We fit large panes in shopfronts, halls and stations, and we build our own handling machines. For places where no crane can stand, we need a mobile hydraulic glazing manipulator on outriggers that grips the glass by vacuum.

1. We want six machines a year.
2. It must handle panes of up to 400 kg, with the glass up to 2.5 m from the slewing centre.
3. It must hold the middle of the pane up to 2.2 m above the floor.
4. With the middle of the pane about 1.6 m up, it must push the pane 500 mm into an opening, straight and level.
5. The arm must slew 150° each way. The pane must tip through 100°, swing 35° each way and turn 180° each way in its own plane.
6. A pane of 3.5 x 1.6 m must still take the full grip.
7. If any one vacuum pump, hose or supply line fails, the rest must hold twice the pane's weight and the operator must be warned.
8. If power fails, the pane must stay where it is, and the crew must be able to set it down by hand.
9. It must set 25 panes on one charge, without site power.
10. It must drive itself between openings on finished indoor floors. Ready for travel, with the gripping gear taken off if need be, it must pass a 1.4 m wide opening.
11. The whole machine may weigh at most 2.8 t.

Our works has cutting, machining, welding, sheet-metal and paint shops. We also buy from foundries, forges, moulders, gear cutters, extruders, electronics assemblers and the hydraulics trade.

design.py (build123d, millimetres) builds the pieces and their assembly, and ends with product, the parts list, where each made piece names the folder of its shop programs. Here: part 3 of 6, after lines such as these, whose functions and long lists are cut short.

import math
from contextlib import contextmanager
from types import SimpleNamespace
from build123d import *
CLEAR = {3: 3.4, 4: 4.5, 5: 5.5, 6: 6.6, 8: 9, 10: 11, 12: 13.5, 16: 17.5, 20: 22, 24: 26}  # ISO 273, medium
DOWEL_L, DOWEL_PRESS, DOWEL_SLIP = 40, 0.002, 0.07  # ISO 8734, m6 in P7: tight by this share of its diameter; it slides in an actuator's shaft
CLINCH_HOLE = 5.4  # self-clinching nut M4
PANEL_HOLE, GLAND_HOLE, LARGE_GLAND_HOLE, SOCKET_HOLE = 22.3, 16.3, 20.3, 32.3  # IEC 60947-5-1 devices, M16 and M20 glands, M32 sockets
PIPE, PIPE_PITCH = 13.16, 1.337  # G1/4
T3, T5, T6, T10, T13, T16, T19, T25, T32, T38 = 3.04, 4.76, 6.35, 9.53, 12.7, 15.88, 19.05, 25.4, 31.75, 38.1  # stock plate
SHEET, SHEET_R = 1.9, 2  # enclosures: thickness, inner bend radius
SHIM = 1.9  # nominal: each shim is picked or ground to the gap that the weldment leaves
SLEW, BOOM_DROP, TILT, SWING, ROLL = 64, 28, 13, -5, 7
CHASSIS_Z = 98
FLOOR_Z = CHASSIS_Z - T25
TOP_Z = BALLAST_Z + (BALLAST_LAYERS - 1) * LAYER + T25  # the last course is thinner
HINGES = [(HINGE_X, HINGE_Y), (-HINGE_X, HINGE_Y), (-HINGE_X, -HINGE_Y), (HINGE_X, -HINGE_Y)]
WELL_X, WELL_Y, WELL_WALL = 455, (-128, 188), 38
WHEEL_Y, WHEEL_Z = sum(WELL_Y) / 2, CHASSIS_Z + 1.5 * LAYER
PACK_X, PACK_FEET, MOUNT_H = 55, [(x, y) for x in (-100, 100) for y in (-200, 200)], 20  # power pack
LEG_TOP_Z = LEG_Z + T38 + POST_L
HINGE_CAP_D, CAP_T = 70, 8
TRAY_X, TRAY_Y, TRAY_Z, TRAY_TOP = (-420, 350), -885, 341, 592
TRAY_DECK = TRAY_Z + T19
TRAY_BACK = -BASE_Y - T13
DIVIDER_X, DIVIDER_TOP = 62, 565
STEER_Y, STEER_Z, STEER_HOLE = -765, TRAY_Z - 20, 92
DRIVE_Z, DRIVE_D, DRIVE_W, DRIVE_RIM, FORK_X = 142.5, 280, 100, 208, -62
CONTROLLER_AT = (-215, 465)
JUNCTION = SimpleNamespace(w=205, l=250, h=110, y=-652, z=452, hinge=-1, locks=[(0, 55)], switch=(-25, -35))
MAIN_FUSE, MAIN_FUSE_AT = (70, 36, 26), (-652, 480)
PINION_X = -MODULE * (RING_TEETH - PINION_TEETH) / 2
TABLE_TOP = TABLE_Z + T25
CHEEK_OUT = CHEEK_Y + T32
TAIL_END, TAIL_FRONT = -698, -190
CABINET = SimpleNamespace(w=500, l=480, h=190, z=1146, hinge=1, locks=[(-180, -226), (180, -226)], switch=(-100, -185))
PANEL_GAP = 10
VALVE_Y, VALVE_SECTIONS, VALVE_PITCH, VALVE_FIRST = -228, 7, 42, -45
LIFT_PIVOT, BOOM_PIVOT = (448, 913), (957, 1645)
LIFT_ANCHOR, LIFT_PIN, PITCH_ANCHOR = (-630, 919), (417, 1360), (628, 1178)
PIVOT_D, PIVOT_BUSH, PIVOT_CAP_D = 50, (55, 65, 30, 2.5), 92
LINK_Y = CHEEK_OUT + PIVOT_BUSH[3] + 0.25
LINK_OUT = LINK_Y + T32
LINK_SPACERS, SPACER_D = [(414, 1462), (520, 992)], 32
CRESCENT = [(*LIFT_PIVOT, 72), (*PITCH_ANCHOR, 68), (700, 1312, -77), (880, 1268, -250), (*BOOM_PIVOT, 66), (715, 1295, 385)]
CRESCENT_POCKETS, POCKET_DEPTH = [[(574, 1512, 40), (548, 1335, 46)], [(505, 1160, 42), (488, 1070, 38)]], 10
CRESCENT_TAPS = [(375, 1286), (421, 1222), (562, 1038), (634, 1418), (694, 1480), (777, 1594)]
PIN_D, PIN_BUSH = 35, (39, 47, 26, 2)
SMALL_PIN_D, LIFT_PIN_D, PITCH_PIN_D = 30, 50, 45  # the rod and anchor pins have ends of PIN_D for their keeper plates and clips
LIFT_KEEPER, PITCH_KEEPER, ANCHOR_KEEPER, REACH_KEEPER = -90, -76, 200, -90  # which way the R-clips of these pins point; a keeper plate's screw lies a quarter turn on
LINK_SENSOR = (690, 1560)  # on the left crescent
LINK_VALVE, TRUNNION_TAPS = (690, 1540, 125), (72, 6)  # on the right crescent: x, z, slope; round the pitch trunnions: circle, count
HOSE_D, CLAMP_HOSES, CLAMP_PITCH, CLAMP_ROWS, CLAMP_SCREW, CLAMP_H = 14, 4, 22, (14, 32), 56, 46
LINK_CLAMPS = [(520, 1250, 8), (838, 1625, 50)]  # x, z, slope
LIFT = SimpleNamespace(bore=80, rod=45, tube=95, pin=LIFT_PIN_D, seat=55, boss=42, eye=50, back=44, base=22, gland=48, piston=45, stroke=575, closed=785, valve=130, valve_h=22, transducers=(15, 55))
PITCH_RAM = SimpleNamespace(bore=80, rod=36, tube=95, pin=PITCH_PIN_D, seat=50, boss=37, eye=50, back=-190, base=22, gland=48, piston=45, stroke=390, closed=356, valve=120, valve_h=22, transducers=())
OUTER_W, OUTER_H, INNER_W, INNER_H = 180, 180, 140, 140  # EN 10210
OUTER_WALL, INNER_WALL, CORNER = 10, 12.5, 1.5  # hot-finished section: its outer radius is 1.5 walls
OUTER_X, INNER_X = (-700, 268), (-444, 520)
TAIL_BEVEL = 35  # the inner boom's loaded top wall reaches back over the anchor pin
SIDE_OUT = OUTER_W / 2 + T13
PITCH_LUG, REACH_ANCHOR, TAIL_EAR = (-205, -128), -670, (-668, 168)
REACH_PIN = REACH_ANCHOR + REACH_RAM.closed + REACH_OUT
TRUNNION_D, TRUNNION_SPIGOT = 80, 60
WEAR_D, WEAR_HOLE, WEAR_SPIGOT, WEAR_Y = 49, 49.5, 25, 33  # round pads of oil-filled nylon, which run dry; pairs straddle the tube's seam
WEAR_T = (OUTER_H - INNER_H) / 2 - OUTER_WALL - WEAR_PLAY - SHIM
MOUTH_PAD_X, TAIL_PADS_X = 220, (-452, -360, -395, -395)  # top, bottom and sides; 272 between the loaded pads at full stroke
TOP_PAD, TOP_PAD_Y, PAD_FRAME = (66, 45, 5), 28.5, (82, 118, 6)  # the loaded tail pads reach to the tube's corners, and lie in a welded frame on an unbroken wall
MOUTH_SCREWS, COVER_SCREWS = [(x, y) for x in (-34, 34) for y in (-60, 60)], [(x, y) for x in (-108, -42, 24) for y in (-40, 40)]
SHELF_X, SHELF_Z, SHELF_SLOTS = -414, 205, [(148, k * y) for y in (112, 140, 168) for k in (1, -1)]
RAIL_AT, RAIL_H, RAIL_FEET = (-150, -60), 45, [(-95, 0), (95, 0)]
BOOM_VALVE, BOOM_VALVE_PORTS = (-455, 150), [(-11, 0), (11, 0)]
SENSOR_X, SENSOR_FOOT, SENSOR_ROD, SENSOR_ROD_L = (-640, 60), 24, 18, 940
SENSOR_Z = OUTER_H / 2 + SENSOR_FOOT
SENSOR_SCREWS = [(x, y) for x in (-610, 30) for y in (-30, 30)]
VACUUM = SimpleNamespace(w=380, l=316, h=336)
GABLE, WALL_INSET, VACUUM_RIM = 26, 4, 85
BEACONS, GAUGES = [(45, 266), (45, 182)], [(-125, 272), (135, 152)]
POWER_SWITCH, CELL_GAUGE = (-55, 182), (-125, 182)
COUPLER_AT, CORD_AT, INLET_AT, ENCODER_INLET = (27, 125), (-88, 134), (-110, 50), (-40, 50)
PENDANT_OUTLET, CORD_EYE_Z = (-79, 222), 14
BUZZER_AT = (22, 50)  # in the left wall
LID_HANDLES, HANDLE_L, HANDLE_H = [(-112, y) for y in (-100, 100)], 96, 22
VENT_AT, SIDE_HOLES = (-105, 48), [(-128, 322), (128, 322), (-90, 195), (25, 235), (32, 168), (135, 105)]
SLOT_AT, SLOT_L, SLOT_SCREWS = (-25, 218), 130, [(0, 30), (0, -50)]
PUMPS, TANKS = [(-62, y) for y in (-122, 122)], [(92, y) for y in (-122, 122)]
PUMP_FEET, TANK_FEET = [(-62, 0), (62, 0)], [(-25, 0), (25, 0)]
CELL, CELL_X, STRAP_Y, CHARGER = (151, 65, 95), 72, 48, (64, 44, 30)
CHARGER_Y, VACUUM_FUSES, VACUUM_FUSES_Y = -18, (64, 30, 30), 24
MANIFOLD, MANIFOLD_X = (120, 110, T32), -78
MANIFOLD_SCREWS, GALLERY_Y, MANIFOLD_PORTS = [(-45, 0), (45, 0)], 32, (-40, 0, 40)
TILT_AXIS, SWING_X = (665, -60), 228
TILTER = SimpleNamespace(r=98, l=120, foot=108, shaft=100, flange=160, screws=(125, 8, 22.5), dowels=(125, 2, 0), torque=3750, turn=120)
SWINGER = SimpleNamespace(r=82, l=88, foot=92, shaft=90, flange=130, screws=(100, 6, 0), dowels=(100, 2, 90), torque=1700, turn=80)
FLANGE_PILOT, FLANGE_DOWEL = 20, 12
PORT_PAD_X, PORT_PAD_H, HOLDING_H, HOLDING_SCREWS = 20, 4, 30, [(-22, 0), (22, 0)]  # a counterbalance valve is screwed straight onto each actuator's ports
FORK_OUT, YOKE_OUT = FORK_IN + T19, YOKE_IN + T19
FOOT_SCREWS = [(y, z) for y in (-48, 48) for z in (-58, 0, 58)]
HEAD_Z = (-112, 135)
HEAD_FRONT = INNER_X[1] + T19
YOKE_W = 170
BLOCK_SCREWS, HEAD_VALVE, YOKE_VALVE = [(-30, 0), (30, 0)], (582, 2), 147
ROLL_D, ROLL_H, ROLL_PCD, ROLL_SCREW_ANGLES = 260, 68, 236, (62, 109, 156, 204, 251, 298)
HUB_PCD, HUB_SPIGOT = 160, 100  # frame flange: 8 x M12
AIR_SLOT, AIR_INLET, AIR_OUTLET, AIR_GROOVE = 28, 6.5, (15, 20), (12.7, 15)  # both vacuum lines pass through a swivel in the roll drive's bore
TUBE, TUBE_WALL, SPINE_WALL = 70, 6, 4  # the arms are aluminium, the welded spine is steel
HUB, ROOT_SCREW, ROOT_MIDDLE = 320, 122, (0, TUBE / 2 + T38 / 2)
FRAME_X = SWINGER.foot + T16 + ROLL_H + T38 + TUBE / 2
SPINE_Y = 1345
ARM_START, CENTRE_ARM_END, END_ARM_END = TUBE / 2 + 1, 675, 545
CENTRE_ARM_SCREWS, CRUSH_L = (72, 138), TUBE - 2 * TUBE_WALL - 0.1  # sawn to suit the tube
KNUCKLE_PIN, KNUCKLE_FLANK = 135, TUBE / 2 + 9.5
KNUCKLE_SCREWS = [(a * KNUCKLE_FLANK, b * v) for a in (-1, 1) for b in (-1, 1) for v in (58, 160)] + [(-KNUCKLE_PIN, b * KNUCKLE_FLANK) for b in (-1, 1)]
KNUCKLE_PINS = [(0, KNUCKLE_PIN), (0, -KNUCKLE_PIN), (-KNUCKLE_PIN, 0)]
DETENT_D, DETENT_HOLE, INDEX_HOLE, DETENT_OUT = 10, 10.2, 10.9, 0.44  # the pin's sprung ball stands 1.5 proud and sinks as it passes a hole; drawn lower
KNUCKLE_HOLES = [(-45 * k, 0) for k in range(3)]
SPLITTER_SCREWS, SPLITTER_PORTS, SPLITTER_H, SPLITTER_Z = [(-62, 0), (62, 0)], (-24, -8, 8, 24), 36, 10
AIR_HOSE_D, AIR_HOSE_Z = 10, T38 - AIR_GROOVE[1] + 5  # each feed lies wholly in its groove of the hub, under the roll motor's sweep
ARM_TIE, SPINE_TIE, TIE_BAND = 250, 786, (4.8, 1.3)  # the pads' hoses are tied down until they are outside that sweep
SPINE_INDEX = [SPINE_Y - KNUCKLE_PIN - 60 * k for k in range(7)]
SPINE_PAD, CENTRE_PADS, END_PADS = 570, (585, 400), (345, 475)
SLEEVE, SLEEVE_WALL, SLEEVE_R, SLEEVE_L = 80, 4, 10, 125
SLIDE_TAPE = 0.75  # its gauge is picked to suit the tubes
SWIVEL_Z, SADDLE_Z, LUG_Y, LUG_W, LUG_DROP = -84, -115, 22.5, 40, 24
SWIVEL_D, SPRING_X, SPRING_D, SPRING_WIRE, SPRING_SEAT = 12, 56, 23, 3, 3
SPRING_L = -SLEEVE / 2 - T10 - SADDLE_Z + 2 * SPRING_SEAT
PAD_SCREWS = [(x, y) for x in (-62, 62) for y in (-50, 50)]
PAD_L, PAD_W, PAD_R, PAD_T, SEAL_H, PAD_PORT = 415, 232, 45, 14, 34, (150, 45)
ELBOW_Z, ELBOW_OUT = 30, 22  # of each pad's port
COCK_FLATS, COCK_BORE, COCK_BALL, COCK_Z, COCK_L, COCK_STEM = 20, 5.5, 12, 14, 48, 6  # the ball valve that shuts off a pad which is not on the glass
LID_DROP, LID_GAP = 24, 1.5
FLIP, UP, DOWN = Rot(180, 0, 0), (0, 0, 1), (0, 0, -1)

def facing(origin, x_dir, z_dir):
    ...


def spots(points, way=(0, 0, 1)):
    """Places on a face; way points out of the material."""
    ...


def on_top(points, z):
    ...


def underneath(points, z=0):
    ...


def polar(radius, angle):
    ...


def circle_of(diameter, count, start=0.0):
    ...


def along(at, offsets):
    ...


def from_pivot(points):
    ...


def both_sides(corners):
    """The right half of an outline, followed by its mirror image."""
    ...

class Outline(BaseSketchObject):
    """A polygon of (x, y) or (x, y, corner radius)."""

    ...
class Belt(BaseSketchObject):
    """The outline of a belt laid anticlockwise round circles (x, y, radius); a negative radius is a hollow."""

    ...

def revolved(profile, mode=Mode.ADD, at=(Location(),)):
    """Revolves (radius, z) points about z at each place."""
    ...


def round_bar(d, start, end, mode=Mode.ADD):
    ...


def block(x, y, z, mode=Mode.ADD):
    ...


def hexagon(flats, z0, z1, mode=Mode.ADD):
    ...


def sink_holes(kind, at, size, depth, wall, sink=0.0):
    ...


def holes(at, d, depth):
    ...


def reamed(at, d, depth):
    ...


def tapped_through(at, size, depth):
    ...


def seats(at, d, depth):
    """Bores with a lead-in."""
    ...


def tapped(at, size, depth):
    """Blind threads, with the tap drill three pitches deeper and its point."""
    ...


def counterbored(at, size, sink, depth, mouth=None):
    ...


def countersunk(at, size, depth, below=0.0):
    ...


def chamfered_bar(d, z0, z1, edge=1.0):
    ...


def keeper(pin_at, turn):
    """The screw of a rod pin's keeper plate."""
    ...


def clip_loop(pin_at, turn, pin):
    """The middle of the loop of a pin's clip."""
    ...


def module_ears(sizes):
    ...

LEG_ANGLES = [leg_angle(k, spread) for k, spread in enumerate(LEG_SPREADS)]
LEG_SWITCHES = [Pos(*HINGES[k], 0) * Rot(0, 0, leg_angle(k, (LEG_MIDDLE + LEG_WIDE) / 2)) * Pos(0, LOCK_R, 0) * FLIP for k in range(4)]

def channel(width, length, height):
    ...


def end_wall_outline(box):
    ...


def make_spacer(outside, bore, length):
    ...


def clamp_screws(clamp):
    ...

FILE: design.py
def crescent(hand):
    """The outer face looks up; hand is 1 on the right and -1 on the left."""
    here = lambda points: [(hand * p[0], *p[1:]) for p in from_pivot(points)][::hand]
    with BuildPart() as plate:
        with BuildSketch():
            Belt(here(CRESCENT))
        extrude(amount=T32)
        with BuildSketch(Plane.XY.offset(T32)):
            for pocket in CRESCENT_POCKETS:
                Belt(here(pocket))
        extrude(amount=-POCKET_DEPTH, mode=Mode.SUBTRACT)
        seats(underneath(here([BOOM_PIVOT, LIFT_PIN])), PIVOT_BUSH[0], T32)
        seats(underneath(here([PITCH_ANCHOR])), PIN_BUSH[0], T32)
        seats(underneath(here([LIFT_PIVOT])), PIVOT_D, T32)
        holes(on_top(here(LINK_SPACERS), T32), CLEAR[16], T32)
        tapped(on_top(here(CRESCENT_TAPS + [p for clamp in LINK_CLAMPS for p in clamp_screws(clamp)]), T32), 8, 18)
        tapped(on_top(here([keeper(LIFT_PIN, LIFT_KEEPER)]), T32), 10, 19)
        tapped(on_top(here(along(PITCH_ANCHOR, circle_of(*TRUNNION_TAPS))), T32), 5, 10)
        fixings = along(LINK_SENSOR, BLOCK_SCREWS) if hand < 0 else along(LINK_VALVE, [polar(x, LINK_VALVE[2]) for x, _ in BLOCK_SCREWS])
        tapped(on_top(here(fixings), T32), 6, 17)
    return plate.part


def make_right_crescent():
    return crescent(1)


def make_left_crescent():
    return crescent(-1)


def make_link_spacer():
    with BuildPart() as spacer:
        chamfered_bar(SPACER_D, -LINK_Y, LINK_Y, 0.5)
        tapped(on_top([(0, 0)], LINK_Y) + underneath([(0, 0)], -LINK_Y), 16, 34)
    return spacer.part


def make_main_pin():
    with BuildPart() as pin:
        chamfered_bar(PIVOT_D - 0.06, -LINK_OUT, LINK_OUT, 1.5)
        tapped(on_top([(0, 0)], LINK_OUT) + underneath([(0, 0)], -LINK_OUT), 12, 26)
    return pin.part


def make_pivot_cap():
    with BuildPart() as cap:
        chamfered_bar(PIVOT_CAP_D, 0, CAP_T + 2)
        countersunk(on_top([(0, 0)], CAP_T + 2), 12, CAP_T + 2)
    return cap.part


def make_hose_clamp():
    with BuildPart() as clamp:
        block((-CLAMP_SCREW - 12, CLAMP_SCREW + 12), (-15, 15), (0, CLAMP_H))
        chamfer(clamp.edges().filter_by(Axis.X), 2)
        holes(spots([(x, 15, z) for x in clamp_seats() for z in CLAMP_ROWS], (0, 1, 0)), HOSE_D, 30)
        holes(on_top(clamp_screws((0, 0, 0)), CLAMP_H), CLEAR[8], CLAMP_H)
    return clamp.part


def make_hose_spreader():
    with BuildPart() as spreader:
        add(make_hose_clamp())
        for x, y in clamp_screws((0, 0, 0)):
            round_bar(CLEAR[8], (x, y, -9), (x, y, CLAMP_H))
            for z in (-6, CLAMP_H):
                round_bar(14, (x, y, z), (x, y, z + 6))
    return spreader.part


def clamp_seats():
    return [(k - (CLAMP_HOSES - 1) / 2) * CLAMP_PITCH for k in range(CLAMP_HOSES)]


def make_angle_sensor():
    with BuildPart() as sensor:
        block((-38, 38), (-19, 19), (0, 5))
        block((-21, 21), (-19, 19), (5, 26))
        chamfer(sensor.faces().sort_by(Axis.Z)[-1].edges(), 2)
        round_bar(14, (0, -19, 15), (0, -34, 15))  # keyed M12 socket
        holes(on_top(BLOCK_SCREWS, 5), CLEAR[6], 5)
    return sensor.part


# ================================================================ boom
def boom_tube(width, height, wall, x):
    with BuildSketch(Plane.YZ.offset(x[0])) as section:
        RectangleRounded(width, height, CORNER * wall)
        RectangleRounded(width - 2 * wall, height - 2 * wall, (CORNER - 1) * wall, mode=Mode.SUBTRACT)
    extrude(section.sketch, amount=x[1] - x[0])


def tube_faces(x, width, height):
    """The middles of a tube's top, bottom and two sides, x along the tube."""
    return [Pos(x, 0, 0) * Rot(turn, 0, 0) * Pos(0, 0, out / 2) for turn, out in ((0, height), (180, height), (90, width), (-90, width))]


def pad_places(xs, width, height):
    """Two on the top, two on the bottom and one on each side; xs gives each face's place along the tube."""
    return [tube_faces(x, width, height)[k] * Pos(0, y, 0) for k, x in enumerate(xs) for y in ((-WEAR_Y, WEAR_Y) if k < 2 else (0,))]


def make_outer_boom():
    with BuildPart() as tube:
        boom_tube(OUTER_W, OUTER_H, OUTER_WALL, OUTER_X)
        holes(pad_places([MOUTH_PAD_X] * 4, OUTER_W, OUTER_H), WEAR_HOLE, OUTER_WALL)
        tapped_through([face * hole for face in tube_faces(MOUTH_PAD_X, OUTER_W, OUTER_H)[:2] for hole in on_top(MOUTH_SCREWS, 0)], 10, OUTER_WALL)
        holes(tube_faces(REACH_ANCHOR, OUTER_W, OUTER_H)[2:], SMALL_PIN_D + 0.5, OUTER_WALL)
        tapped_through(on_top(SENSOR_SCREWS + along(RAIL_AT, RAIL_FEET), OUTER_H / 2), 6, OUTER_WALL)
    return tube.part


def reach_keepers():
    x, z = clip_loop((REACH_PIN, 0), REACH_KEEPER, SMALL_PIN_D)
    return [spots([(x, k * INNER_W / 2, z)], (0, k, 0))[0] for k in (1, -1)]


def make_inner_boom():
    with BuildPart() as tube:
        boom_tube(INNER_W, INNER_H, INNER_WALL, (INNER_X[0] - INNER_H, INNER_X[1]))
        x, z = polar(1, TAIL_BEVEL)
        split(bisect_by=Plane((INNER_X[0], 0, 0), z_dir=(x, 0, z)))
        holes(pad_places(TAIL_PADS_X, INNER_W, INNER_H)[2:], WEAR_SPIGOT, INNER_WALL)
        holes(tube_faces(REACH_PIN, INNER_W, INNER_H)[2:], SMALL_PIN_D + 0.5, INNER_WALL)
        tapped_through(reach_keepers(), 10, INNER_WALL)
    return tube.part


def make_boom_side_plate():
    edge, (lug_x, lug_z), tail = OUTER_H / 2 - CORNER * OUTER_WALL, PITCH_LUG, OUTER_X[0] + 2
    with BuildPart() as plate:
        with BuildSketch():
            Outline([(tail, -edge, 5), (lug_x - 100, -edge, 30), (lug_x - 6, lug_z - 66, 42), (lug_x + 140, -edge, 60), (OUTER_X[1] - 8, -edge, 5), (OUTER_X[1] - 8, edge, 5), (SHELF_X + 180, edge, 20),
                     (SHELF_X + 150, SHELF_Z), (SHELF_X - 150, SHELF_Z), (SHELF_X - 185, 115, 14), (TAIL_EAR[0] + 32, 200, 26), (tail, 200, 26)])
            with Locations(BOOM_VALVE):
                SlotCenterToCenter(math.dist(*BOOM_VALVE_PORTS), 14, mode=Mode.SUBTRACT)
        extrude(amount=T13)
        holes(on_top([PITCH_LUG], T13), PITCH_PIN_D + 0.3, T13)
        tapped_through(on_top([keeper(PITCH_LUG, PITCH_KEEPER)], T13), 10, T13)
        holes(on_top([(REACH_ANCHOR, 0), TAIL_EAR], T13), SMALL_PIN_D + 0.3, T13)
        holes(on_top([(0, 0)], T13), TRUNNION_SPIGOT + 0.3, T13)
        holes(on_top([(MOUTH_PAD_X, 0)], T13), WEAR_HOLE + 1, T13)
        tapped_through(on_top(along((MOUTH_PAD_X, 0), COVER_SCREWS) + along(BOOM_VALVE, BLOCK_SCREWS), T13), 6, T13)
    return plate.part


TRUNNION_END, TRUNNION_SHOULDER = LINK_OUT + 1.5 - SIDE_OUT, CHEEK_OUT - SHIM - SIDE_OUT


def make_trunnion():
    """A jig holds the pair in line to 0.2 while they are welded; each journal has that play."""
    a, b, c, shoulder = TRUNNION_SPIGOT / 2, TRUNNION_D / 2, PIVOT_D / 2 - 0.1, TRUNNION_SHOULDER
    with BuildPart() as trunnion:
        revolved([(0, -9), (a - 1, -9), (a, -8), (a, 0), (b, 0), (b, shoulder), (c, shoulder), (c, TRUNNION_END - 1), (c - 1, TRUNNION_END), (0, TRUNNION_END)])
        tapped(on_top([(0, 0)], TRUNNION_END), 12, 26)
    return trunnion.part


def shim(outside, bore, screws=()):
    with BuildPart() as ring:
        with BuildSketch():
            Circle(outside / 2)
            Circle(bore / 2, mode=Mode.SUBTRACT)
        extrude(amount=SHIM)
        if screws:
            holes(on_top(screws, SHIM), CLEAR[12], SHIM)
    return ring.part


def make_trunnion_shim():
    return shim(TRUNNION_D, PIVOT_D + 0.2)


def flange_shim(c):
    return shim(c.flange, 60, circle_of(*c.screws) + circle_of(*c.dowels))


def make_tilt_shim():
    return flange_shim(TILTER)


def make_swing_shim():
    return flange_shim(SWINGER)


def make_pad_shim():
    return shim(WEAR_D, WEAR_SPIGOT + 0.5)


def wear_pad(length):
    """It goes in from outside, and the tube's wall takes its drag."""
    with BuildPart() as pad:
        chamfered_bar(WEAR_D, 0, length)
    return pad.part


def make_mouth_pad():
    return wear_pad(WEAR_T + OUTER_WALL)


def make_side_pad():
    return wear_pad(WEAR_T + OUTER_WALL + T13)


def make_tail_pad():
    a, b, end = WEAR_SPIGOT / 2 - 0.1, WEAR_D / 2, 1 - SHIM - INNER_WALL
    with BuildPart() as pad:
        revolved([(0, end), (a - 1, end), (a, end + 1), (a, 0), (b, 0), (b, WEAR_T - 1), (b - 1, WEAR_T), (0, WEAR_T)])
    return pad.part


def top_pads():
    return [(0, k * TOP_PAD_Y) for k in (-1, 1)]


def top_pad_blank(thick):
    with BuildPart() as pad:
        with BuildSketch():
            RectangleRounded(*TOP_PAD)
        extrude(amount=thick)
    return pad.part


def make_top_pad():
    return top_pad_blank(WEAR_T)


def make_top_shim():
    return top_pad_blank(SHIM)


def make_pad_frame():
    """It takes the drag of the top pads."""
    length, width, corner = TOP_PAD
    with BuildPart() as frame:
        with BuildSketch():
            RectangleRounded(*PAD_FRAME)
            with Locations(top_pads()):
                RectangleRounded(length + 0.5, width + 0.5, corner, mode=Mode.SUBTRACT)
        extrude(amount=T6)
    return frame.part


def make_pad_cover():
    with BuildPart() as cover:
        with BuildSketch():
            Outline([(-120, -52, 8), (36, -52, 8), (36, 52, 8), (-120, 52, 8)])
            Outline([(-100, -22, 10), (-32, -22, 10), (-32, 22, 10), (-100, 22, 10)], Mode.SUBTRACT)
        extrude(amount=T6)
        holes(on_top(COVER_SCREWS, T6), CLEAR[6], T6)
    return cover.part


def make_mouth_cover():
    """It carries the load of two pads out to the tube's side walls."""
    with BuildPart() as cover:
        with BuildSketch():
            RectangleRounded(94, 148, 10)
        extrude(amount=T13)
        holes(on_top(MOUTH_SCREWS, T13), CLEAR[10], T13)
    return cover.part


def make_head_plate():
    half = FORK_OUT + 8
    with BuildPart() as plate:
        with BuildSketch():
            Outline(both_sides([(half, HEAD_Z[0], 8), (half, 92, 10), (25, HEAD_Z[1], 20)]))
            RectangleRounded(INNER_W - 2 * INNER_WALL, 70, 10, mode=Mode.SUBTRACT)
        extrude(amount=T19)
        holes(on_top([(0, SENSOR_Z)], T19), CLEAR[10], T19)
    return plate.part


def flange_holes(c):
    """Drilled and reamed in line through both cheeks, once they are welded."""
    holes(on_top(circle_of(*c.screws), T19), CLEAR[12], T19)
    reamed(on_top([(0, 0)], T19), FLANGE_PILOT, T19)
    reamed(on_top(circle_of(*c.dowels), T19), FLANGE_DOWEL, T19)


def make_head_fork():
    back, here = HEAD_FRONT - TILT_AXIS[0], lambda x, z: (x - TILT_AXIS[0], z - TILT_AXIS[1])
    with BuildPart() as fork:
        with BuildSketch():
            Belt([(back, -44, 0), (0, 0, 84), (*here(715, 75), -38), (*here(642, 92), 27), (*here(570, 128), -45), (back, 142, 0)])
        extrude(amount=T19)
        flange_holes(TILTER)
        holes(on_top([here(642, 92)], T19), 18, T19)
        tapped_through(on_top(along(here(*HEAD_VALVE), BLOCK_SCREWS), T19), 6, T19)
    return fork.part


def make_sensor_housing():
    with BuildPart() as housing:
        block(SENSOR_X, (-20, 20), (-SENSOR_FOOT, 20))
        chamfer(housing.edges().filter_by(Axis.X).group_by(Axis.Z)[-1], 8)
        for x in sorted({x for x, _ in SENSOR_SCREWS}):
            block((x - 10, x + 10), (-39, 39), (-SENSOR_FOOT, 5 - SENSOR_FOOT))
        holes(on_top(SENSOR_SCREWS, 5 - SENSOR_FOOT), CLEAR[6], 5)
        round_bar(SENSOR_ROD + 0.1, (SENSOR_X[0] + 5, 0, 0), (SENSOR_X[1], 0, 0), Mode.SUBTRACT)
    return housing.part


def make_sensor_rod():
    with BuildPart() as rod:
        round_bar(SENSOR_ROD, (INNER_X[1] - SENSOR_ROD_L, 0, 0), (INNER_X[1], 0, 0))
        round_bar(10, (INNER_X[1], 0, 0), (HEAD_FRONT + 12, 0, 0))
    return rod.part


def make_hose_rail():
    """It keeps the vacuum lines off the boom's top."""
    leg = RAIL_FEET[1][0] - 15
    with BuildPart() as rail:
        with BuildLine() as bow:
            FilletPolyline((-leg, 0, 4), (-leg, 0, RAIL_H), (leg, 0, RAIL_H), (leg, 0, 4), radius=14)
        with BuildSketch(Plane.XY.offset(4)), Locations((-leg, 0)):
            Circle(5)
        sweep(path=bow.line)
        for k in (1, -1):
            block(sorted((k * (leg - 8), k * (leg + 23))), (-9, 9), (0, 5))
        holes(on_top(RAIL_FEET, 5), CLEAR[6], 5)
    return rail.part


# ================================================================ vacuum unit
def vacuum_fixings():
    """Screws through the cabinet's floor and the shelf: of the pumps, the tanks, the battery clamp and the manifold."""
    return ([p for at in PUMPS for p in along(at, PUMP_FEET)], [p for at in TANKS for p in along(at, TANK_FEET)], [(CELL_X, k * STRAP_Y) for k in (1, -1)], along((MANIFOLD_X, 0), MANIFOLD_SCREWS))


def make_cabinet_shelf():
    with BuildPart() as shelf:
        with BuildSketch():
            RectangleRounded(VACUUM.l + 24, VACUUM.w + 10, 6)
            with Locations(SHELF_SLOTS):
                SlotOverall(26, 12, mode=Mode.SUBTRACT)
        extrude(amount=T6)
        pumps, tanks, strap, manifold = vacuum_fixings()
        tapped_through(on_top(pumps + strap + manifold, T6), 6, T6)
        holes(on_top(tanks, T6), CLEAR[6], T6)
    return shelf.part


def vacuum_side(points, k):
    return spots([(x, k * VACUUM.w / 2, z) for x, z in points], (0, k, 0))


def make_vacuum_tray():
    with BuildPart() as tray:
        channel(VACUUM.w, VACUUM.l, VACUUM_RIM)
        block((CELL_X - CELL[0] / 2 - 0.5, CELL_X + CELL[0] / 2 + 0.5), (-CELL[1] / 2 - 0.5, CELL[1] / 2 + 0.5), (0, SHEET), Mode.SUBTRACT)  # the battery's seat
        holes(vacuum_side([INLET_AT], 1), SOCKET_HOLE, SHEET)
        holes(vacuum_side([BUZZER_AT], 1), PANEL_HOLE, SHEET)
        holes(vacuum_side([ENCODER_INLET], 1) + vacuum_side([VENT_AT], -1), GLAND_HOLE, SHEET)
        holes(underneath(sum(vacuum_fixings(), [])), CLEAR[6], SHEET)
    return tray.part


def make_vacuum_side():
    half, h = VACUUM.l / 2, VACUUM.h
    with BuildPart() as wall:
        with BuildSketch():
            Outline([(-half, VACUUM_RIM), (half, VACUUM_RIM), (half, h, 14), (0, h + GABLE, 80), (-half, h, 14)])
            with Locations(SLOT_AT):
                SlotOverall(SLOT_L, CLEAR[8], rotation=90, mode=Mode.SUBTRACT)
        extrude(amount=SHEET)
        for at, d in ((COUPLER_AT, PANEL_HOLE), (CORD_AT, GLAND_HOLE), ((0, h - 22), 20)):
            holes(on_top([at], SHEET), d, SHEET)
        holes(on_top(SIDE_HOLES, SHEET), 4, SHEET)
    return wall.part


def make_slot_cover():
    """It closes the slot from inside."""
    with BuildPart() as cover:
        with BuildSketch():
            RectangleRounded(26, SLOT_L + 14, 5)
        extrude(amount=T6)
        tapped_through(on_top(SLOT_SCREWS, T6), 8, T6)
    return cover.part


VACUUM_LID_SCREWS = [(y, VACUUM.h - 15) for y in (-165, 165)]


def vacuum_wall(controls):
    with BuildPart() as wall:
        with BuildSketch():
            end_wall_outline(SimpleNamespace(w=VACUUM.w, h=VACUUM.h - SHEET - SHEET_R))
            if controls:
                with Locations((0, 108)):
                    SlotOverall(320, 14, mode=Mode.SUBTRACT)
        extrude(amount=SHEET)
        holes(on_top(VACUUM_LID_SCREWS, SHEET), CLINCH_HOLE, SHEET)
        if controls:
            holes(on_top([(-y, z) for y, z in BEACONS + GAUGES + [POWER_SWITCH, CELL_GAUGE]], SHEET), PANEL_HOLE, SHEET)
            holes(on_top([(-PENDANT_OUTLET[0], PENDANT_OUTLET[1])], SHEET), GLAND_HOLE, SHEET)
    return wall.part


def make_vacuum_front():
    return vacuum_wall(False)


def make_vacuum_panel():
    return vacuum_wall(True)


VACUUM_LID = VACUUM.l - 2 * WALL_INSET + 2 * (LID_GAP + SHEET)


def make_vacuum_lid():
    with BuildPart() as lid:
        channel(VACUUM_LID, VACUUM.w - 2 * SHEET - 1, LID_DROP + SHEET_R + SHEET)
        for k in (1, -1):
            holes(spots([(y, k * VACUUM_LID / 2, VACUUM.h - z) for y, z in VACUUM_LID_SCREWS], (0, k, 0)), CLEAR[4], SHEET)
        holes(underneath([(y, x) for x, y in handle_screws()]), CLEAR[4], SHEET)
    return lid.part


def handle_screws():
    return [(x, y + k * HANDLE_L / 2) for x, y in LID_HANDLES for k in (-1, 1)]


def make_lid_handle():
    end = HANDLE_L / 2
    with BuildPart() as handle:
        with BuildLine() as bow:
            FilletPolyline((0, -end, 0), (0, -end, HANDLE_H), (0, end, HANDLE_H), (0, end, 0), radius=10)
        with BuildSketch(), Locations((0, -end)):
            Circle(4)
        sweep(path=bow.line)
        tapped(underneath([(0, -end), (0, end)]), 4, 8)
    return handle.part


def make_lid_seal():
    """A strip between each end wall and the lid's flange, drawn as squeezed."""
    with BuildPart() as seal:
        with BuildSketch():
            Rectangle(VACUUM.w - 12, 18)
        extrude(amount=LID_GAP)
        holes(on_top([(y, 0) for y, _ in VACUUM_LID_SCREWS], LID_GAP), CLEAR[4], LID_GAP)
    return seal.part


def make_vacuum_pump():
    with BuildPart() as pump:
        block((-72, 72), (-22, 22), (0, 4))
        round_bar(60, (-52, 0, 36), (5, 0, 36))
        block((-40, 0), (-12, 12), (4, 12))
        block((0, 52), (-30, 30), (4, 78))
        block((-8, 54), (-36, 36), (78, 102))
        for x, y in ((0, -28), (0, 28), (46, -28), (46, 28)):
            round_bar(8, (x, y, 102), (x, y, 105))
        for x in (12, 36):
            round_bar(11, (x, 0, 102), (x, 0, 120))
        holes(on_top(PUMP_FEET, 4), CLEAR[6], 4)
    return pump.part


def make_vacuum_tank():
    with BuildPart() as tank:
        revolved([(0, 0), (48, 0), (48, 245), (38, 265), (8, 272), (8, 290), (0, 290)])
        round_bar(10, (0, 0, 281), (-22, 0, 281))  # to the pump
        revolved([(0, 18), (46, 18), (46, 244), (37, 263), (3, 269), (3, 290), (0, 290)], Mode.SUBTRACT)
        tapped(underneath(TANK_FEET), 6, 10)
    return tank.part


def make_vacuum_battery():
    length, width, height = CELL
    with BuildPart() as battery:
        block((-length / 2, length / 2), (-width / 2, width / 2), (0, height))
        for y in (-20, 20):
            block((-66, -56), (y - 3, y + 3), (height, height + 6))
    return battery.part


def make_battery_clamp():
    with BuildPart() as bar:
        with BuildSketch():
            RectangleRounded(CHARGER[0] + 38, 2 * STRAP_Y + 20, 12)
        extrude(amount=T6)
        tapped_through(on_top(along((0, CHARGER_Y), module_ears(CHARGER)) + along((0, VACUUM_FUSES_Y), module_ears(VACUUM_FUSES)), T6), 4, T6)
        holes(on_top([(0, k * STRAP_Y) for k in (1, -1)], T6), CLEAR[6], T6)
    return bar.part


GALLERY_D, GALLERY_Z, PORT_DEPTH, ELBOW_L, FILTER_H = 11.8, 11, 10, 24, 70


def manifold_ports():
    """Filter, switch and valve of each circuit, then the four ends of the galleries, which lie on the pads' side of the valves."""
    return on_top([(x, k * GALLERY_Y) for x in MANIFOLD_PORTS for k in (1, -1)], MANIFOLD[2]), [facing((e * MANIFOLD[0] / 2, k * GALLERY_Y, GALLERY_Z), UP, (e, 0, 0)) for e in (1, -1) for k in (1, -1)]


def make_vacuum_manifold():
    length, width, height = MANIFOLD
    with BuildPart() as manifold:
        with BuildSketch():
            Rectangle(length, width)
        extrude(amount=height)
        for at, depth in zip(manifold_ports(), (height - GALLERY_Z, length / 2)):
            sink_holes("port", at, PIPE, depth, [(PIPE / 2, 0), (PIPE / 2, -PORT_DEPTH), (GALLERY_D / 2, -PORT_DEPTH), (GALLERY_D / 2, -depth), (0, -depth)], PORT_DEPTH)
        holes(on_top(MANIFOLD_SCREWS, height), CLEAR[6], height)
    return manifold.part


def port_device(body, flats=19):
    """A fitting with a G1/4 stud, set in thread sealant; body is its outline above the hexagon."""
    with BuildPart() as device:
        revolved([(0, 2 - PORT_DEPTH), (PIPE / 2, 2 - PORT_DEPTH), (PIPE / 2, 7), *body, (0, body[-1][1])])
        hexagon(flats, 0, 7)
    return device.part


def make_vacuum_filter():
    with BuildPart() as strainer:
        add(port_device([(16, 7), (16, 36), (14, 38), (14, 62), (8, FILTER_H)]))
        round_bar(7, (0, 0, -PORT_DEPTH), (0, 0, FILTER_H), Mode.SUBTRACT)
    return strainer.part


def make_port_plug():
    return port_device([(5, 8)], 17)


def make_vacuum_switch():
    return port_device([(14, 9), (14, 42), (17, 42), (17, 64)])


def make_vacuum_valve():
    return port_device([(12, 7), (12, 26), (16, 26), (16, 58), (6, 58), (6, 66)])


def make_hose_elbow():
    with BuildPart() as elbow:
        add(port_device([(5.5, 7), (5.5, 13)], 17))
        round_bar(6, (0, 0, 9.5), (ELBOW_L, 0, 9.5))
        round_bar(7, (0, 0, -PORT_DEPTH), (0, 0, 12), Mode.SUBTRACT)
        round_bar(4.5, (0, 0, 9.5), (ELBOW_L, 0, 9.5), Mode.SUBTRACT)
    return elbow.part


# ================================================================ wrist
def valve_seat(c):
    """On an actuator's port pad; y runs along the actuator's axis."""
    return facing((PORT_PAD_X, -c.r - PORT_PAD_H, 0), (1, 0, 0), (0, -1, 0))


def make_actuator_housing(c):
    """Helical rotary actuator about z, its foot toward +x."""
    end, flange, shaft = c.l - 8, c.flange / 2 + 0.05, c.shaft / 2 + 0.05
    with BuildPart() as housing:
        revolved([(0, -end), (c.r, -end), (c.r, 22 - end), (c.r - 5, 27 - end), (c.r - 5, end - 27), (c.r, end - 22), (c.r, end), (0, end)])
        block((0, c.foot), (-65, 65), (-72, 72))
        block((PORT_PAD_X - 30, PORT_PAD_X + 30), (-c.r - PORT_PAD_H, -c.r / 2), (-28, 28))
        round_bar(24, (0, c.r - 10, 0), (0, c.r + 14, 0))  # angle sensor
        revolved([(0, -end), (flange, -end), (flange, 12.1 - end), (shaft, 12.1 - end), (shaft, end - 12.1), (flange, end - 12.1), (flange, end), (0, end)], Mode.SUBTRACT)
        tapped_through(spots([(c.foot, y, z) for y, z in FOOT_SCREWS], (1, 0, 0)), 12, 24)
        tapped_through([valve_seat(c) * spot for spot in on_top(HOLDING_SCREWS, 0)], 6, 13)
    return housing.part


def on_both_ends(points, z):
    return on_top(points, z) + underneath(points, -z)


def make_actuator_shaft(c):
    with BuildPart() as shaft:
        half = [((FLANGE_PILOT + DOWEL_SLIP) / 2, c.l), (c.flange / 2 - 1, c.l), (c.flange / 2, c.l - 1), (c.flange / 2, c.l - 20), (c.shaft / 2, c.l - 20)]
        revolved(half + [(r, -z) for r, z in reversed(half)])
        tapped_through(on_both_ends(circle_of(*c.screws), c.l), 12, 18)
        holes(on_both_ends(circle_of(*c.dowels), c.l), FLANGE_DOWEL + DOWEL_SLIP, 19.5)
    return shaft.part


HOLDING_PORTS = [(x, 52, HOLDING_H / 2) for x in (-9.5, 9.5)]


def make_holding_valve():
    with BuildPart() as valve:
        block((-30, 30), (-28, 28), (0, HOLDING_H))
        for x, y, z in HOLDING_PORTS:
            round_bar(15, (x, 28, z), (x, y, z))
        holes(on_top(HOLDING_SCREWS, HOLDING_H), CLEAR[6], HOLDING_H)
    return valve.part


def make_relief_block():
    with BuildPart() as valve:
        block((-40, 40), (-19, 19), (0, 40))
        block((40, 46), (-19, 19), (0, 85))  # guard
        block((40, 125), (-19, 19), (79, 85))
        block((40, 46), (-13, 13), (46, 73), Mode.SUBTRACT)
        block((52, 119), (-13, 13), (79, 85), Mode.SUBTRACT)
        for y in (-9.5, 9.5):
            round_bar(17, (-40, y, 24), (-72, y, 24))
        holes(on_top(BLOCK_SCREWS, 40), CLEAR[6], 40)
    return valve.part


def make_yoke_back():
    with BuildPart() as back:
        with BuildSketch():
            RectangleRounded(YOKE_W, 2 * (YOKE_OUT + 8), 5)
        extrude(amount=T19)
        holes(on_top([(z, y) for y, z in FOOT_SCREWS], T19), CLEAR[12], T19)
    return back.part


def yoke_valve_screws():
    return along((YOKE_VALVE - SWING_X, 0), [(y, x) for x, y in BLOCK_SCREWS])


def make_yoke_arm():
    back = TILTER.foot + T19 - SWING_X
    with BuildPart() as arm:
        with BuildSketch():
            Belt([(back, -YOKE_W / 2, 0), (0, 0, 75), (back, YOKE_W / 2, 0)])
        extrude(amount=T19)
        flange_holes(SWINGER)
        tapped_through(on_top(yoke_valve_screws(), T19), 6, T19)
    return arm.part


def roll_screws():
    return [polar(ROLL_PCD / 2, angle) for angle in ROLL_SCREW_ANGLES]


def make_roll_plate():
    with BuildPart() as plate:
        with BuildSketch():
            Circle(ROLL_D / 2 + 4)
            SlotCenterPoint((-ROLL_D / 2, 0), (6, 0), AIR_SLOT, mode=Mode.SUBTRACT)
        extrude(amount=T16)
        countersunk(on_top([(z, y) for y, z in FOOT_SCREWS], T16), 12, T16)
        tapped_through(on_top(roll_screws(), T16), 12, T16)
    return plate.part


def make_roll_housing():
    """Worm slew drive with its orbital motor, and the stem of a two-way air swivel in its bore."""
    with BuildPart() as housing:
        revolved([(0, 0), (ROLL_D / 2, 0), (ROLL_D / 2, 12), (104, 12), (104, 56), (0, 56)])
        round_bar(54, (112, -85, 31), (112, 95, 31))
        round_bar(60, (112, 95, 31), (112, 215, 31))
        block((135, 165), (110, 170), (10, 52))  # cross-port relief valve on the motor's ports
        round_bar(44, (112, -85, 31), (112, -118, 31))  # encoder on the worm
        revolved([(25, 6), (95.1, 6), (95.1, 15), (99.1, 19), (99.1, 40), (95.1, 44), (95.1, 56), (25, 56)], Mode.SUBTRACT)
        block((-8, 8), (-12, 12), (-14, 0))
        for k in (1, -1):
            round_bar(10, (0, k * AIR_INLET, -T16 / 2), (-25, k * AIR_INLET, -T16 / 2))
        holes(on_top(roll_screws(), 12), CLEAR[12], 12)
    return housing.part


def make_roll_wheel():
    with BuildPart() as wheel:
        revolved([(25.1, 6.1), (95, 6.1), (95, 15), (99, 19), (99, 40), (95, 44), (95, ROLL_H), (HUB_SPIGOT / 2 - 0.05, ROLL_H), (HUB_SPIGOT / 2 - 0.05, ROLL_H + 4), (HUB_SPIGOT / 2 - 1, ROLL_H + 5), (0, ROLL_H + 5), (0, 56.2), (25.1, 56.2)])
        for k in (1, -1):
            round_bar(10, (k * AIR_OUTLET[1], k * AIR_OUTLET[0], ROLL_H), (k * AIR_OUTLET[1], k * AIR_OUTLET[0], ROLL_H + AIR_GROOVE[1] - 1))
        tapped_through(on_top(circle_of(HUB_PCD, 8, 22.5), ROLL_H), 12, 26)
    return wheel.part


# ================================================================ pad frame: pieces lie with z toward the wrist
def air_grooves():
    """From the swivel's outlets out through the hub's edges."""
    return [((k * AIR_OUTLET[0], k * (AIR_OUTLET[1] - 2)), (k * AIR_OUTLET[0], k * (HUB / 2 + 8))) for k in (1, -1)]


def make_hub_plate():
    with BuildPart() as hub:
        with BuildSketch():
            RectangleRounded(HUB, HUB, 8)
        extrude(amount=T38)
        holes(on_top([(0, 0)], T38), HUB_SPIGOT, 6)
        with BuildSketch(Plane.XY.offset(T38)):
            for (x, y0), (_, y1) in air_grooves():
                SlotCenterPoint((x, (y0 + y1) / 2), (x, y1), AIR_GROOVE[0])
        extrude(amount=-AIR_GROOVE[1], mode=Mode.SUBTRACT)
        counterbored(underneath(circle_of(HUB_PCD, 8, 22.5)), 12, 14, T38)
        tapped(underneath([(0, k * y) for k in (1, -1) for y in CENTRE_ARM_SCREWS]), 12, 24)
        for k in (1, -1):
            tapped(spots([(k * HUB / 2, j * ROOT_SCREW, T38 / 2) for j in (1, -1)], (k, 0, 0)), 20, 42)
            tapped(spots([(k * HUB / 2, 0, T38 / 2)], (k, 0, 0)), 10, 20)
            tapped(spots([(x, k * HUB / 2, SPLITTER_Z) for x, _ in SPLITTER_SCREWS], (0, k, 0)), 5, 12)
    return hub.part


def make_hose_splitter():
    """Its inlet is the hose tail on its back, which lies in the hub's groove."""
    x, y = -AIR_OUTLET[0], AIR_HOSE_Z - SPLITTER_Z
    with BuildPart() as splitter:
        block((-70, 70), (-10, 10), (0, 20))
        block((x - 8, x + 8), (10, y + 6), (0, 20))
        revolved([(0, -20), (3.4, -20), (4.2, -14), (3.6, -14), (4.2, -8), (3.6, -8), (3.6, 0), (0, 0)], at=[Pos(x, y, 0)])
        for port in SPLITTER_PORTS:
            round_bar(14, (port, 0, 20), (port, 0, SPLITTER_H))
        holes(on_top([(port, 0) for port in SPLITTER_PORTS], SPLITTER_H), 7, SPLITTER_H - 10)
        round_bar(9, (SPLITTER_PORTS[0] - 6, 0, 10), (SPLITTER_PORTS[-1] + 6, 0, 10), Mode.SUBTRACT)
        round_bar(5, (x, y, -20), (x, y, 10), Mode.SUBTRACT)
        round_bar(6, (x, 0, 10), (x, y + 3, 10), Mode.SUBTRACT)
        holes(on_top(SPLITTER_SCREWS, 20), CLEAR[5], 20)
    return splitter.part


TUBE_R = 8

def make_hose_tie(spread):
    """Drawn tight round a tube along z and the hoses on its back, the outer ones of which lie so far from the middle."""
    (width, thick), c, r = TIE_BAND, TUBE / 2 - TUBE_R, AIR_HOSE_D / 2
    held = [(-c, -c, TUBE_R), (c, -c, TUBE_R), (c, c, TUBE_R), (spread, TUBE / 2 + r, r), (-spread, TUBE / 2 + r, r), (-c, c, TUBE_R)]
    with BuildPart() as tie:
        with BuildSketch():
            Belt([(x, y, radius + thick) for x, y, radius in held])
            Belt(held, Mode.SUBTRACT)
        extrude(amount=width / 2, both=True)
        block((TUBE / 2, TUBE / 2 + 6), (-4, 4), (-4, 4))  # ratchet head
    return tie.part


def frame_tube(y0, y1, upright, across, wall=TUBE_WALL):
    """Square tube along y, with pin holes from the back and from the side."""
    with BuildPart() as tube:
        with BuildSketch(Plane.XZ.offset(-y0)):
            RectangleRounded(TUBE, TUBE, TUBE_R)
            RectangleRounded(TUBE - 2 * wall, TUBE - 2 * wall, TUBE_R - wall, mode=Mode.SUBTRACT)
        extrude(amount=y0 - y1)
        for d, places in upright.items():
            holes(on_top([(0, y) for y in places], TUBE / 2), d, TUBE)
        holes(spots([(TUBE / 2, y, 0) for y in across], (1, 0, 0)), INDEX_HOLE, TUBE)
    return tube.part


def make_spine():
    end = SPINE_Y + TUBE / 2
    return frame_tube(-end, end, {INDEX_HOLE: [k * y for k in (1, -1) for y in SPINE_INDEX]}, (SPINE_PAD, -SPINE_PAD), SPINE_WALL)


def make_centre_arm():
    return frame_tube(ARM_START, CENTRE_ARM_END, {CLEAR[12]: CENTRE_ARM_SCREWS}, CENTRE_PADS)


def make_end_arm():
    return frame_tube(ARM_START, END_ARM_END, {INDEX_HOLE: [KNUCKLE_PIN]}, END_PADS)


def root_screws():
    return [(k * ROOT_SCREW, TUBE / 2 + T38 / 2) for k in (1, -1)]


def make_root_plate():
    with BuildPart() as plate:
        with BuildSketch():
            Belt([(-72, -42, 18), (72, -42, 18), *[(*p, 24) for p in root_screws()]])
            with Locations((0, -0.3)):  # it bears on the spine's back, and leaves room for the tube's tolerance
                RectangleRounded(TUBE + 0.6, TUBE + 0.6, TUBE_R, mode=Mode.SUBTRACT)
        extrude(amount=T13)
        holes(on_top(root_screws(), T13), CLEAR[20], T13)
        holes(on_top([ROOT_MIDDLE], T13), CLEAR[10], T13)
    return plate.part


def make_root_gusset():
    with BuildPart() as gusset:
        with BuildSketch():
            Outline([(8, 0), (105, 0), (105, 8), (8, 52), (0, 52), (0, 8)])
        extrude(amount=T6)
    return gusset.part


def knuckle(threaded):
    half = [(62, 178, 14), (-62, 178, 14), (-158, 58, 14)]
    with BuildPart() as plate:
        with BuildSketch():
            Outline(half + [(x, -y, r) for x, y, r in reversed(half)])
            for k in (1, -1):
                Outline([(-62, k * 52, 7), (-62, k * 142, 7), (-128, k * 62, 7)], Mode.SUBTRACT)
        extrude(amount=T13)
        holes(on_top(KNUCKLE_PINS, T13), DETENT_HOLE if threaded else INDEX_HOLE, T13)
        if threaded:
            tapped_through(on_top(KNUCKLE_SCREWS, T13), 10, T13)
        else:
            holes(on_top(KNUCKLE_SCREWS, T13), CLEAR[10], T13)
            holes(on_top(KNUCKLE_HOLES, T13), CLEAR[6], T13)
    return plate.part


def make_back_knuckle():
    return knuckle(False)


def make_front_knuckle():
    return knuckle(True)


def make_knuckle_spacer():
    return make_spacer(18, 11, TUBE)


def make_crush_tube():
    """It stands round a screw inside a centre arm."""
    return make_spacer(20, 13, CRUSH_L)


def make_panel_spacer():
    return make_spacer(18, 11, PANEL_GAP)


def make_pad_sleeve():
    with BuildPart() as sleeve:
        with BuildSketch(Plane.XZ):
            RectangleRounded(SLEEVE, SLEEVE, SLEEVE_R)
            RectangleRounded(SLEEVE - 2 * SLEEVE_WALL, SLEEVE - 2 * SLEEVE_WALL, SLEEVE_R - SLEEVE_WALL, mode=Mode.SUBTRACT)
        extrude(amount=SLEEVE_L / 2, both=True)
        holes(spots([(SLEEVE / 2, 0, 0)], (1, 0, 0)), DETENT_HOLE, SLEEVE)
    return sleeve.part


def make_slide_tape():
    """Strips stuck to a sleeve's four walls; drawn as one lining."""
    size, r = SLEEVE - 2 * SLEEVE_WALL, SLEEVE_R - SLEEVE_WALL
    with BuildPart() as tape:
        with BuildSketch(Plane.XZ):
            RectangleRounded(size, size, r)
            RectangleRounded(size - 2 * SLIDE_TAPE, size - 2 * SLIDE_TAPE, r - SLIDE_TAPE, mode=Mode.SUBTRACT)
        extrude(amount=SLEEVE_L / 2, both=True)
        holes(spots([(size / 2, 0, 0)], (1, 0, 0)), 14, size)
    return tape.part


def spring_seats():
    return [(k * SPRING_X, 0) for k in (1, -1)]


def make_spring_plate():
    with BuildPart() as plate:
        with BuildSketch():
            RectangleRounded(150, 110, 18)
        extrude(amount=T10)
        holes(on_top(spring_seats(), T10), SPRING_D + 1, SPRING_SEAT)
        tapped_through(underneath(spring_seats()), 8, T10 - SPRING_SEAT)  # a screw stands in each spring
    return plate.part


def make_swivel_lug():
    top = -SLEEVE / 2 - T10 - SWIVEL_Z
    with BuildPart() as lug:
        with BuildSketch():
            Outline([(-LUG_W, -LUG_DROP), (LUG_W, -LUG_DROP), (LUG_W - 10, top), (10 - LUG_W, top)])
        extrude(amount=T10)
        reamed(on_top([(0, 0)], T10), SWIVEL_D, T10)
    return lug.part


def pad_rock():
    """How far a pad rocks before its saddle meets the lugs."""
    return math.degrees(math.asin((SWIVEL_Z - SADDLE_Z) / math.hypot(LUG_W, LUG_DROP)) - math.atan2(LUG_DROP, LUG_W))


def make_pad_saddle():
    with BuildPart() as saddle:
        with BuildSketch():
            RectangleRounded(160, 130, 8)
        extrude(amount=T10)
        holes(on_top(spring_seats(), T10), SPRING_D + 1, SPRING_SEAT)
        holes(on_top(PAD_SCREWS, T10), CLEAR[8], T10)
    return saddle.part


def make_swivel_eye():
    with BuildPart() as eye:
        with BuildSketch():
            Belt([(-24, SADDLE_Z - SWIVEL_Z, 0), (24, SADDLE_Z - SWIVEL_Z, 0), (0, 0, 17)])
        extrude(amount=T25)
        reamed(on_top([(0, 0)], T25), SWIVEL_D, T25)
    return eye.part


def make_pad_spring():
    """A coil spring, drawn as its envelope at the fitted length."""
    return make_spacer(SPRING_D, SPRING_D - 2 * SPRING_WIRE, SPRING_L)


COCK_SEAT = facing((PAD_PORT[0], PAD_PORT[1] - ELBOW_OUT, ELBOW_Z), (1, 0, 0), (0, -1, 0))


def make_pad_valve():
    """Its shoulder lies on z = 0, its stem looks toward +y."""
    top = COCK_FLATS / 2
    with BuildPart() as valve:
        revolved([(0, 2 - PORT_DEPTH), (PIPE / 2, 2 - PORT_DEPTH), (PIPE / 2, 1), (3.8, 1), (3.8, COCK_L - 12), (4.3, COCK_L - 12), (3.8, COCK_L - 6), (4.3, COCK_L - 6), (3.5, COCK_L), (0, COCK_L)])
        hexagon(COCK_FLATS, 0, 2 * COCK_Z)
        block((-top, top), (0, top), (0, 2 * COCK_Z))
        block((-7, -4), (top, top + 4), (COCK_Z + 6, COCK_Z + 9))  # the lever's stops: open
        block((6, 9), (top, top + 4), (COCK_Z - 7, COCK_Z - 4))  # and shut
        round_bar(COCK_BORE, (0, 0, -PORT_DEPTH), (0, 0, COCK_L), Mode.SUBTRACT)
        cock_plug(0.04, Mode.SUBTRACT)
    return valve.part


def cock_plug(play, mode=Mode.ADD):
    """The ball with its stem; drawn as a plug."""
    r = (COCK_BALL + play) / 2
    round_bar(2 * r, (0, -r, COCK_Z), (0, r, COCK_Z), mode)
    round_bar(COCK_STEM + play, (0, 0, COCK_Z), (0, COCK_FLATS / 2 + 4, COCK_Z), mode)


def make_pad_valve_lever():
    """Open, it lies along the hose."""
    with BuildPart() as lever:
        cock_plug(0)
        with BuildSketch(Plane.XZ.offset(-COCK_FLATS / 2 - 1)):
            SlotCenterPoint((0, COCK_Z + 10), (0, COCK_Z), 8)
        extrude(amount=-9)
        round_bar(COCK_BORE, (0, 0, 0), (0, 0, COCK_L), Mode.SUBTRACT)
    return lever.part


def make_pad_plate():
    """Its back lies on z = 0."""
    x, y = PAD_PORT
    with BuildPart() as plate:
        with BuildSketch():
            RectangleRounded(PAD_L, PAD_W, PAD_R)
        extrude(amount=-PAD_T)
        round_bar(22, (x, y, 0), (x, y, ELBOW_Z + 12))  # elbow
        round_bar(19, (x, y, ELBOW_Z), (x, y - ELBOW_OUT, ELBOW_Z))
        holes(on_top([(k * 118, j * 58) for k in (1, -1) for j in (-1, 0, 1) if (k, j) != (1, 1)], 0), 12, 8)
        holes(underneath([PAD_PORT], -PAD_T), 8, PAD_T + ELBOW_Z + 5)
        holes([COCK_SEAT], 7, ELBOW_OUT)
        holes([COCK_SEAT], PIPE, PORT_DEPTH)
        tapped_through(on_top(PAD_SCREWS, 0), 8, PAD_T - 2)
    return plate.part


def make_pad_seal():
    ring = lambda z, out: Plane.XY.offset(z) * RectangleRounded(PAD_L + 2 * out, PAD_W + 2 * out, PAD_R + out, mode=Mode.PRIVATE)
    outside = [ring(z, out) for z, out in ((-2, 8), (-5, 11), (-18, 12), (3 - SEAL_H, 23), (-SEAL_H, 23))]
    inside = [ring(z, out) for z, out in ((-PAD_T, -12), (-SEAL_H, 13))]
    pocket = ring(0, 0)
    with BuildPart() as seal:
        loft(outside, ruled=True)
        loft(inside, ruled=True, mode=Mode.SUBTRACT)
        extrude(pocket, amount=-PAD_T, mode=Mode.SUBTRACT)
    return seal.part


# ================================================================ where everything goes, in the order of assembly
def side(x, y, z):
    """For a plate drawn in the arm's plane: its thickness runs from y toward the right side."""
    return Pos(x, y, z) * Rot(90, 0, 0)


def across(x, z):
    """z along the arm's pins, toward the right side."""
    return side(x, 0, z)


def lane(frame, x, y, z, heading):
    """Where the bundle of hoses passes: it lies as it would in a clamp there."""
    return frame * side(x, y, z) * Rot(0, 0, heading - 90)


WORLD, TURRET = Location(), Rot(0, 0, SLEW)
BOOM = TURRET * Pos(BOOM_PIVOT[0], 0, BOOM_PIVOT[1]) * Rot(0, BOOM_DROP, 0)
YOKE = BOOM * Pos(TILT_AXIS[0], 0, TILT_AXIS[1]) * Rot(0, TILT, 0)
HAND = YOKE * Pos(SWING_X, 0, 0) * Rot(0, 0, SWING)
ROLL_SEAT = HAND * facing((SWINGER.foot + T16, 0, 0), (0, 0, 1), (1, 0, 0))
FRAME = HAND * Pos(FRAME_X, 0, 0) * Rot(ROLL, 0, 0) * facing((0, 0, 0), (0, -1, 0), (-1, 0, 0))
LEGS = [Pos(*hinge, 0) * Rot(0, 0, angle) for hinge, angle in zip(HINGES, LEG_ANGLES)]
CABINET_AT = TURRET * facing((TAIL_END - T13, 0, CABINET.z), UP, (-1, 0, 0))
JUNCTION_AT = facing((TRAY_X[1], JUNCTION.y, JUNCTION.z), (0, 1, 0), (1, 0, 0))
PACK_AT, STEERING_AT, HUB_AT = Pos(PACK_X, 0, CHASSIS_Z + MOUNT_H), Pos(0, STEER_Y, TRAY_DECK), facing((FORK_X, STEER_Y, DRIVE_Z), (0, 1, 0), (1, 0, 0))
CONTROLLER_SEAT = side(CONTROLLER_AT[0], TRAY_BACK, CONTROLLER_AT[1])
PANEL_AT = CABINET_AT * Pos(0, 0, SHEET + PANEL_GAP + T6)
VACUUM_AT = BOOM * Pos(SHELF_X, 0, SHELF_Z + T6)
CHARGER_SEAT, VACUUM_FUSES_SEAT = (VACUUM_AT * Pos(CELL_X, y, CELL[2] + T6) for y in (CHARGER_Y, VACUUM_FUSES_Y))
MAIN_FUSE_SEAT = facing((DIVIDER_X, *MAIN_FUSE_AT), UP, (-1, 0, 0))
CORD_GRIP_AT = VACUUM_AT * facing((CORD_AT[0], -VACUUM.w / 2, CORD_AT[1]), DOWN, (0, -1, 0))
VALVES, UNION_AT, SLEW_DRIVE_AT = TURRET * Pos(0, VALVE_Y, TABLE_TOP), Pos(0, 0, TOP_Z), Pos(PINION_X, 0, TOP_Z)
WELLS = {name: facing((k * WELL_X, WHEEL_Y, WHEEL_Z), (0, k, 0), (k, 0, 0)) for name, k in (("right wheel", 1), ("left wheel", -1))}
LEG_SWITCHES_AT = [Pos(0, 0, FLOOR_Z) * switch for switch in LEG_SWITCHES]
PITCH_PIN = along(BOOM_PIVOT, [polar(math.hypot(*PITCH_LUG), math.degrees(math.atan2(PITCH_LUG[1], PITCH_LUG[0])) - BOOM_DROP)])[0]
SPINE = FRAME * Rot(0, 0, -90)
CENTRE_ARMS = [FRAME, FRAME * Rot(0, 0, 180)]
KNUCKLES = [arm * Pos(SPINE_Y, 0, 0) for arm in CENTRE_ARMS]
END_ARMS = [knuckle_at * Rot(0, 0, turn) for knuckle_at in KNUCKLES for turn in (0, 180)]
MOUNTS = ([SPINE * Pos(0, SPINE_PAD, 0) * Rot(0, 0, 180), SPINE * Pos(0, -SPINE_PAD, 0)] + [arm * Pos(0, y, 0) for arm, y in zip(CENTRE_ARMS, CENTRE_PADS)]
          + [arm * Pos(0, END_PADS[k != 1], 0) for k, arm in enumerate(END_ARMS)])
HEAD_VALVE_AT = BOOM * side(HEAD_VALVE[0], -FORK_OUT, HEAD_VALVE[1])
YOKE_VALVE_AT = YOKE * Pos(YOKE_VALVE, 0, YOKE_OUT) * Rot(0, 0, 90)
TILT_VALVE_AT, SWING_VALVE_AT = YOKE * across(0, 0) * valve_seat(TILTER), HAND * valve_seat(SWINGER)
LINK_CLAMPS_AT = [TURRET * side(x, -LINK_OUT, z) * Rot(0, 0, slope) for x, z, slope in LINK_CLAMPS]
LINK_SENSOR_AT, BOOM_SENSOR_AT = (frame * side(x, y, z) * Rot(0, 180, 0) for frame, (x, z), y in ((TURRET, LINK_SENSOR, LINK_OUT), (BOOM, BOOM_VALVE, SIDE_OUT)))
BOOM_VALVE_AT = BOOM * side(BOOM_VALVE[0], -SIDE_OUT, BOOM_VALVE[1]) * Rot(0, 0, 180)
LINK_VALVE_AT = TURRET * side(LINK_VALVE[0], -LINK_OUT, LINK_VALVE[1]) * Rot(0, 0, LINK_VALVE[2])
SPLITTERS = [FRAME * facing((0, k * HUB / 2, TUBE / 2 + SPLITTER_Z), (-k, 0, 0), (0, k, 0)) for k in (-1, 1)]
COCKS = [mount * Pos(0, 0, SADDLE_Z - T10) * COCK_SEAT for mount in MOUNTS]
JOYSTICK_AT = TURRET * Pos(-950, 2000, 0)
PENDANT_AT = LEGS[0] * Pos(500, -12, LEG_TOP_Z + T38) * Rot(0, 0, -28)


def ram_at(anchor, pin):
    return TURRET * Pos(anchor[0], 0, anchor[1]) * Rot(0, -math.degrees(math.atan2(pin[1] - anchor[1], pin[0] - anchor[0])), 0)


LIFT_AT, PITCH_AT, REACH_AT = ram_at(LIFT_ANCHOR, LIFT_PIN), ram_at(PITCH_ANCHOR, PITCH_PIN), BOOM * Pos(REACH_ANCHOR, 0, 0)
LIFT_OUT, PITCH_OUT = math.dist(LIFT_ANCHOR, LIFT_PIN) - LIFT.closed, math.dist(PITCH_ANCHOR, PITCH_PIN) - PITCH_RAM.closed

places, threads, bodies, joins, steps = {}, {}, {"base": []}, [], [[]]
joints, stops, springs = [], [], []


def point(frame, x=0.0, y=0.0, z=0.0):
    return [round(v, 3) for v in (frame * Pos(x, y, z)).position]


def direction(frame, way=UP):
    return [round(v, 6) for v in (frame * Pos(*way)).position - frame.position]


def place(name, body, at):
    places.setdefault(name, []).append(at)
    bodies.setdefault(body, []).append(f"{name}-{len(places[name])}")
    return bodies[body][-1]


def moves(frame, way, travel):
    """A straight way in, or several (from its place outward), in the frame's coordinates."""
    return {"path": [direction(frame, move) for move in way]} if isinstance(way, list) else {"from": direction(frame, way), "travel": travel}


def put(name, body, at, way=UP, travel=300):
    """Fits copies of a piece, one step for those that come the same way; way is in the piece's coordinates."""
    names = []
    for one in at if isinstance(at, list) else [at]:
        copy, move = place(name, body, one), moves(one, way, travel)
        if names and all(steps[-1][-1].get(key) == value for key, value in move.items()):
            steps[-1][-1]["put"].append(copy)
        else:
            steps[-1].append({"put": [copy], **move})
        names.append(copy)
    return names if isinstance(at, list) else names[0]


def unit(parts, way=UP, travel=300):
    """Fits the parts (name, body, place) of one bought unit together."""
    names = [place(*part) for part in parts]
    steps[-1].append({"put": names, **moves(parts[0][2], way, travel)})
    return names
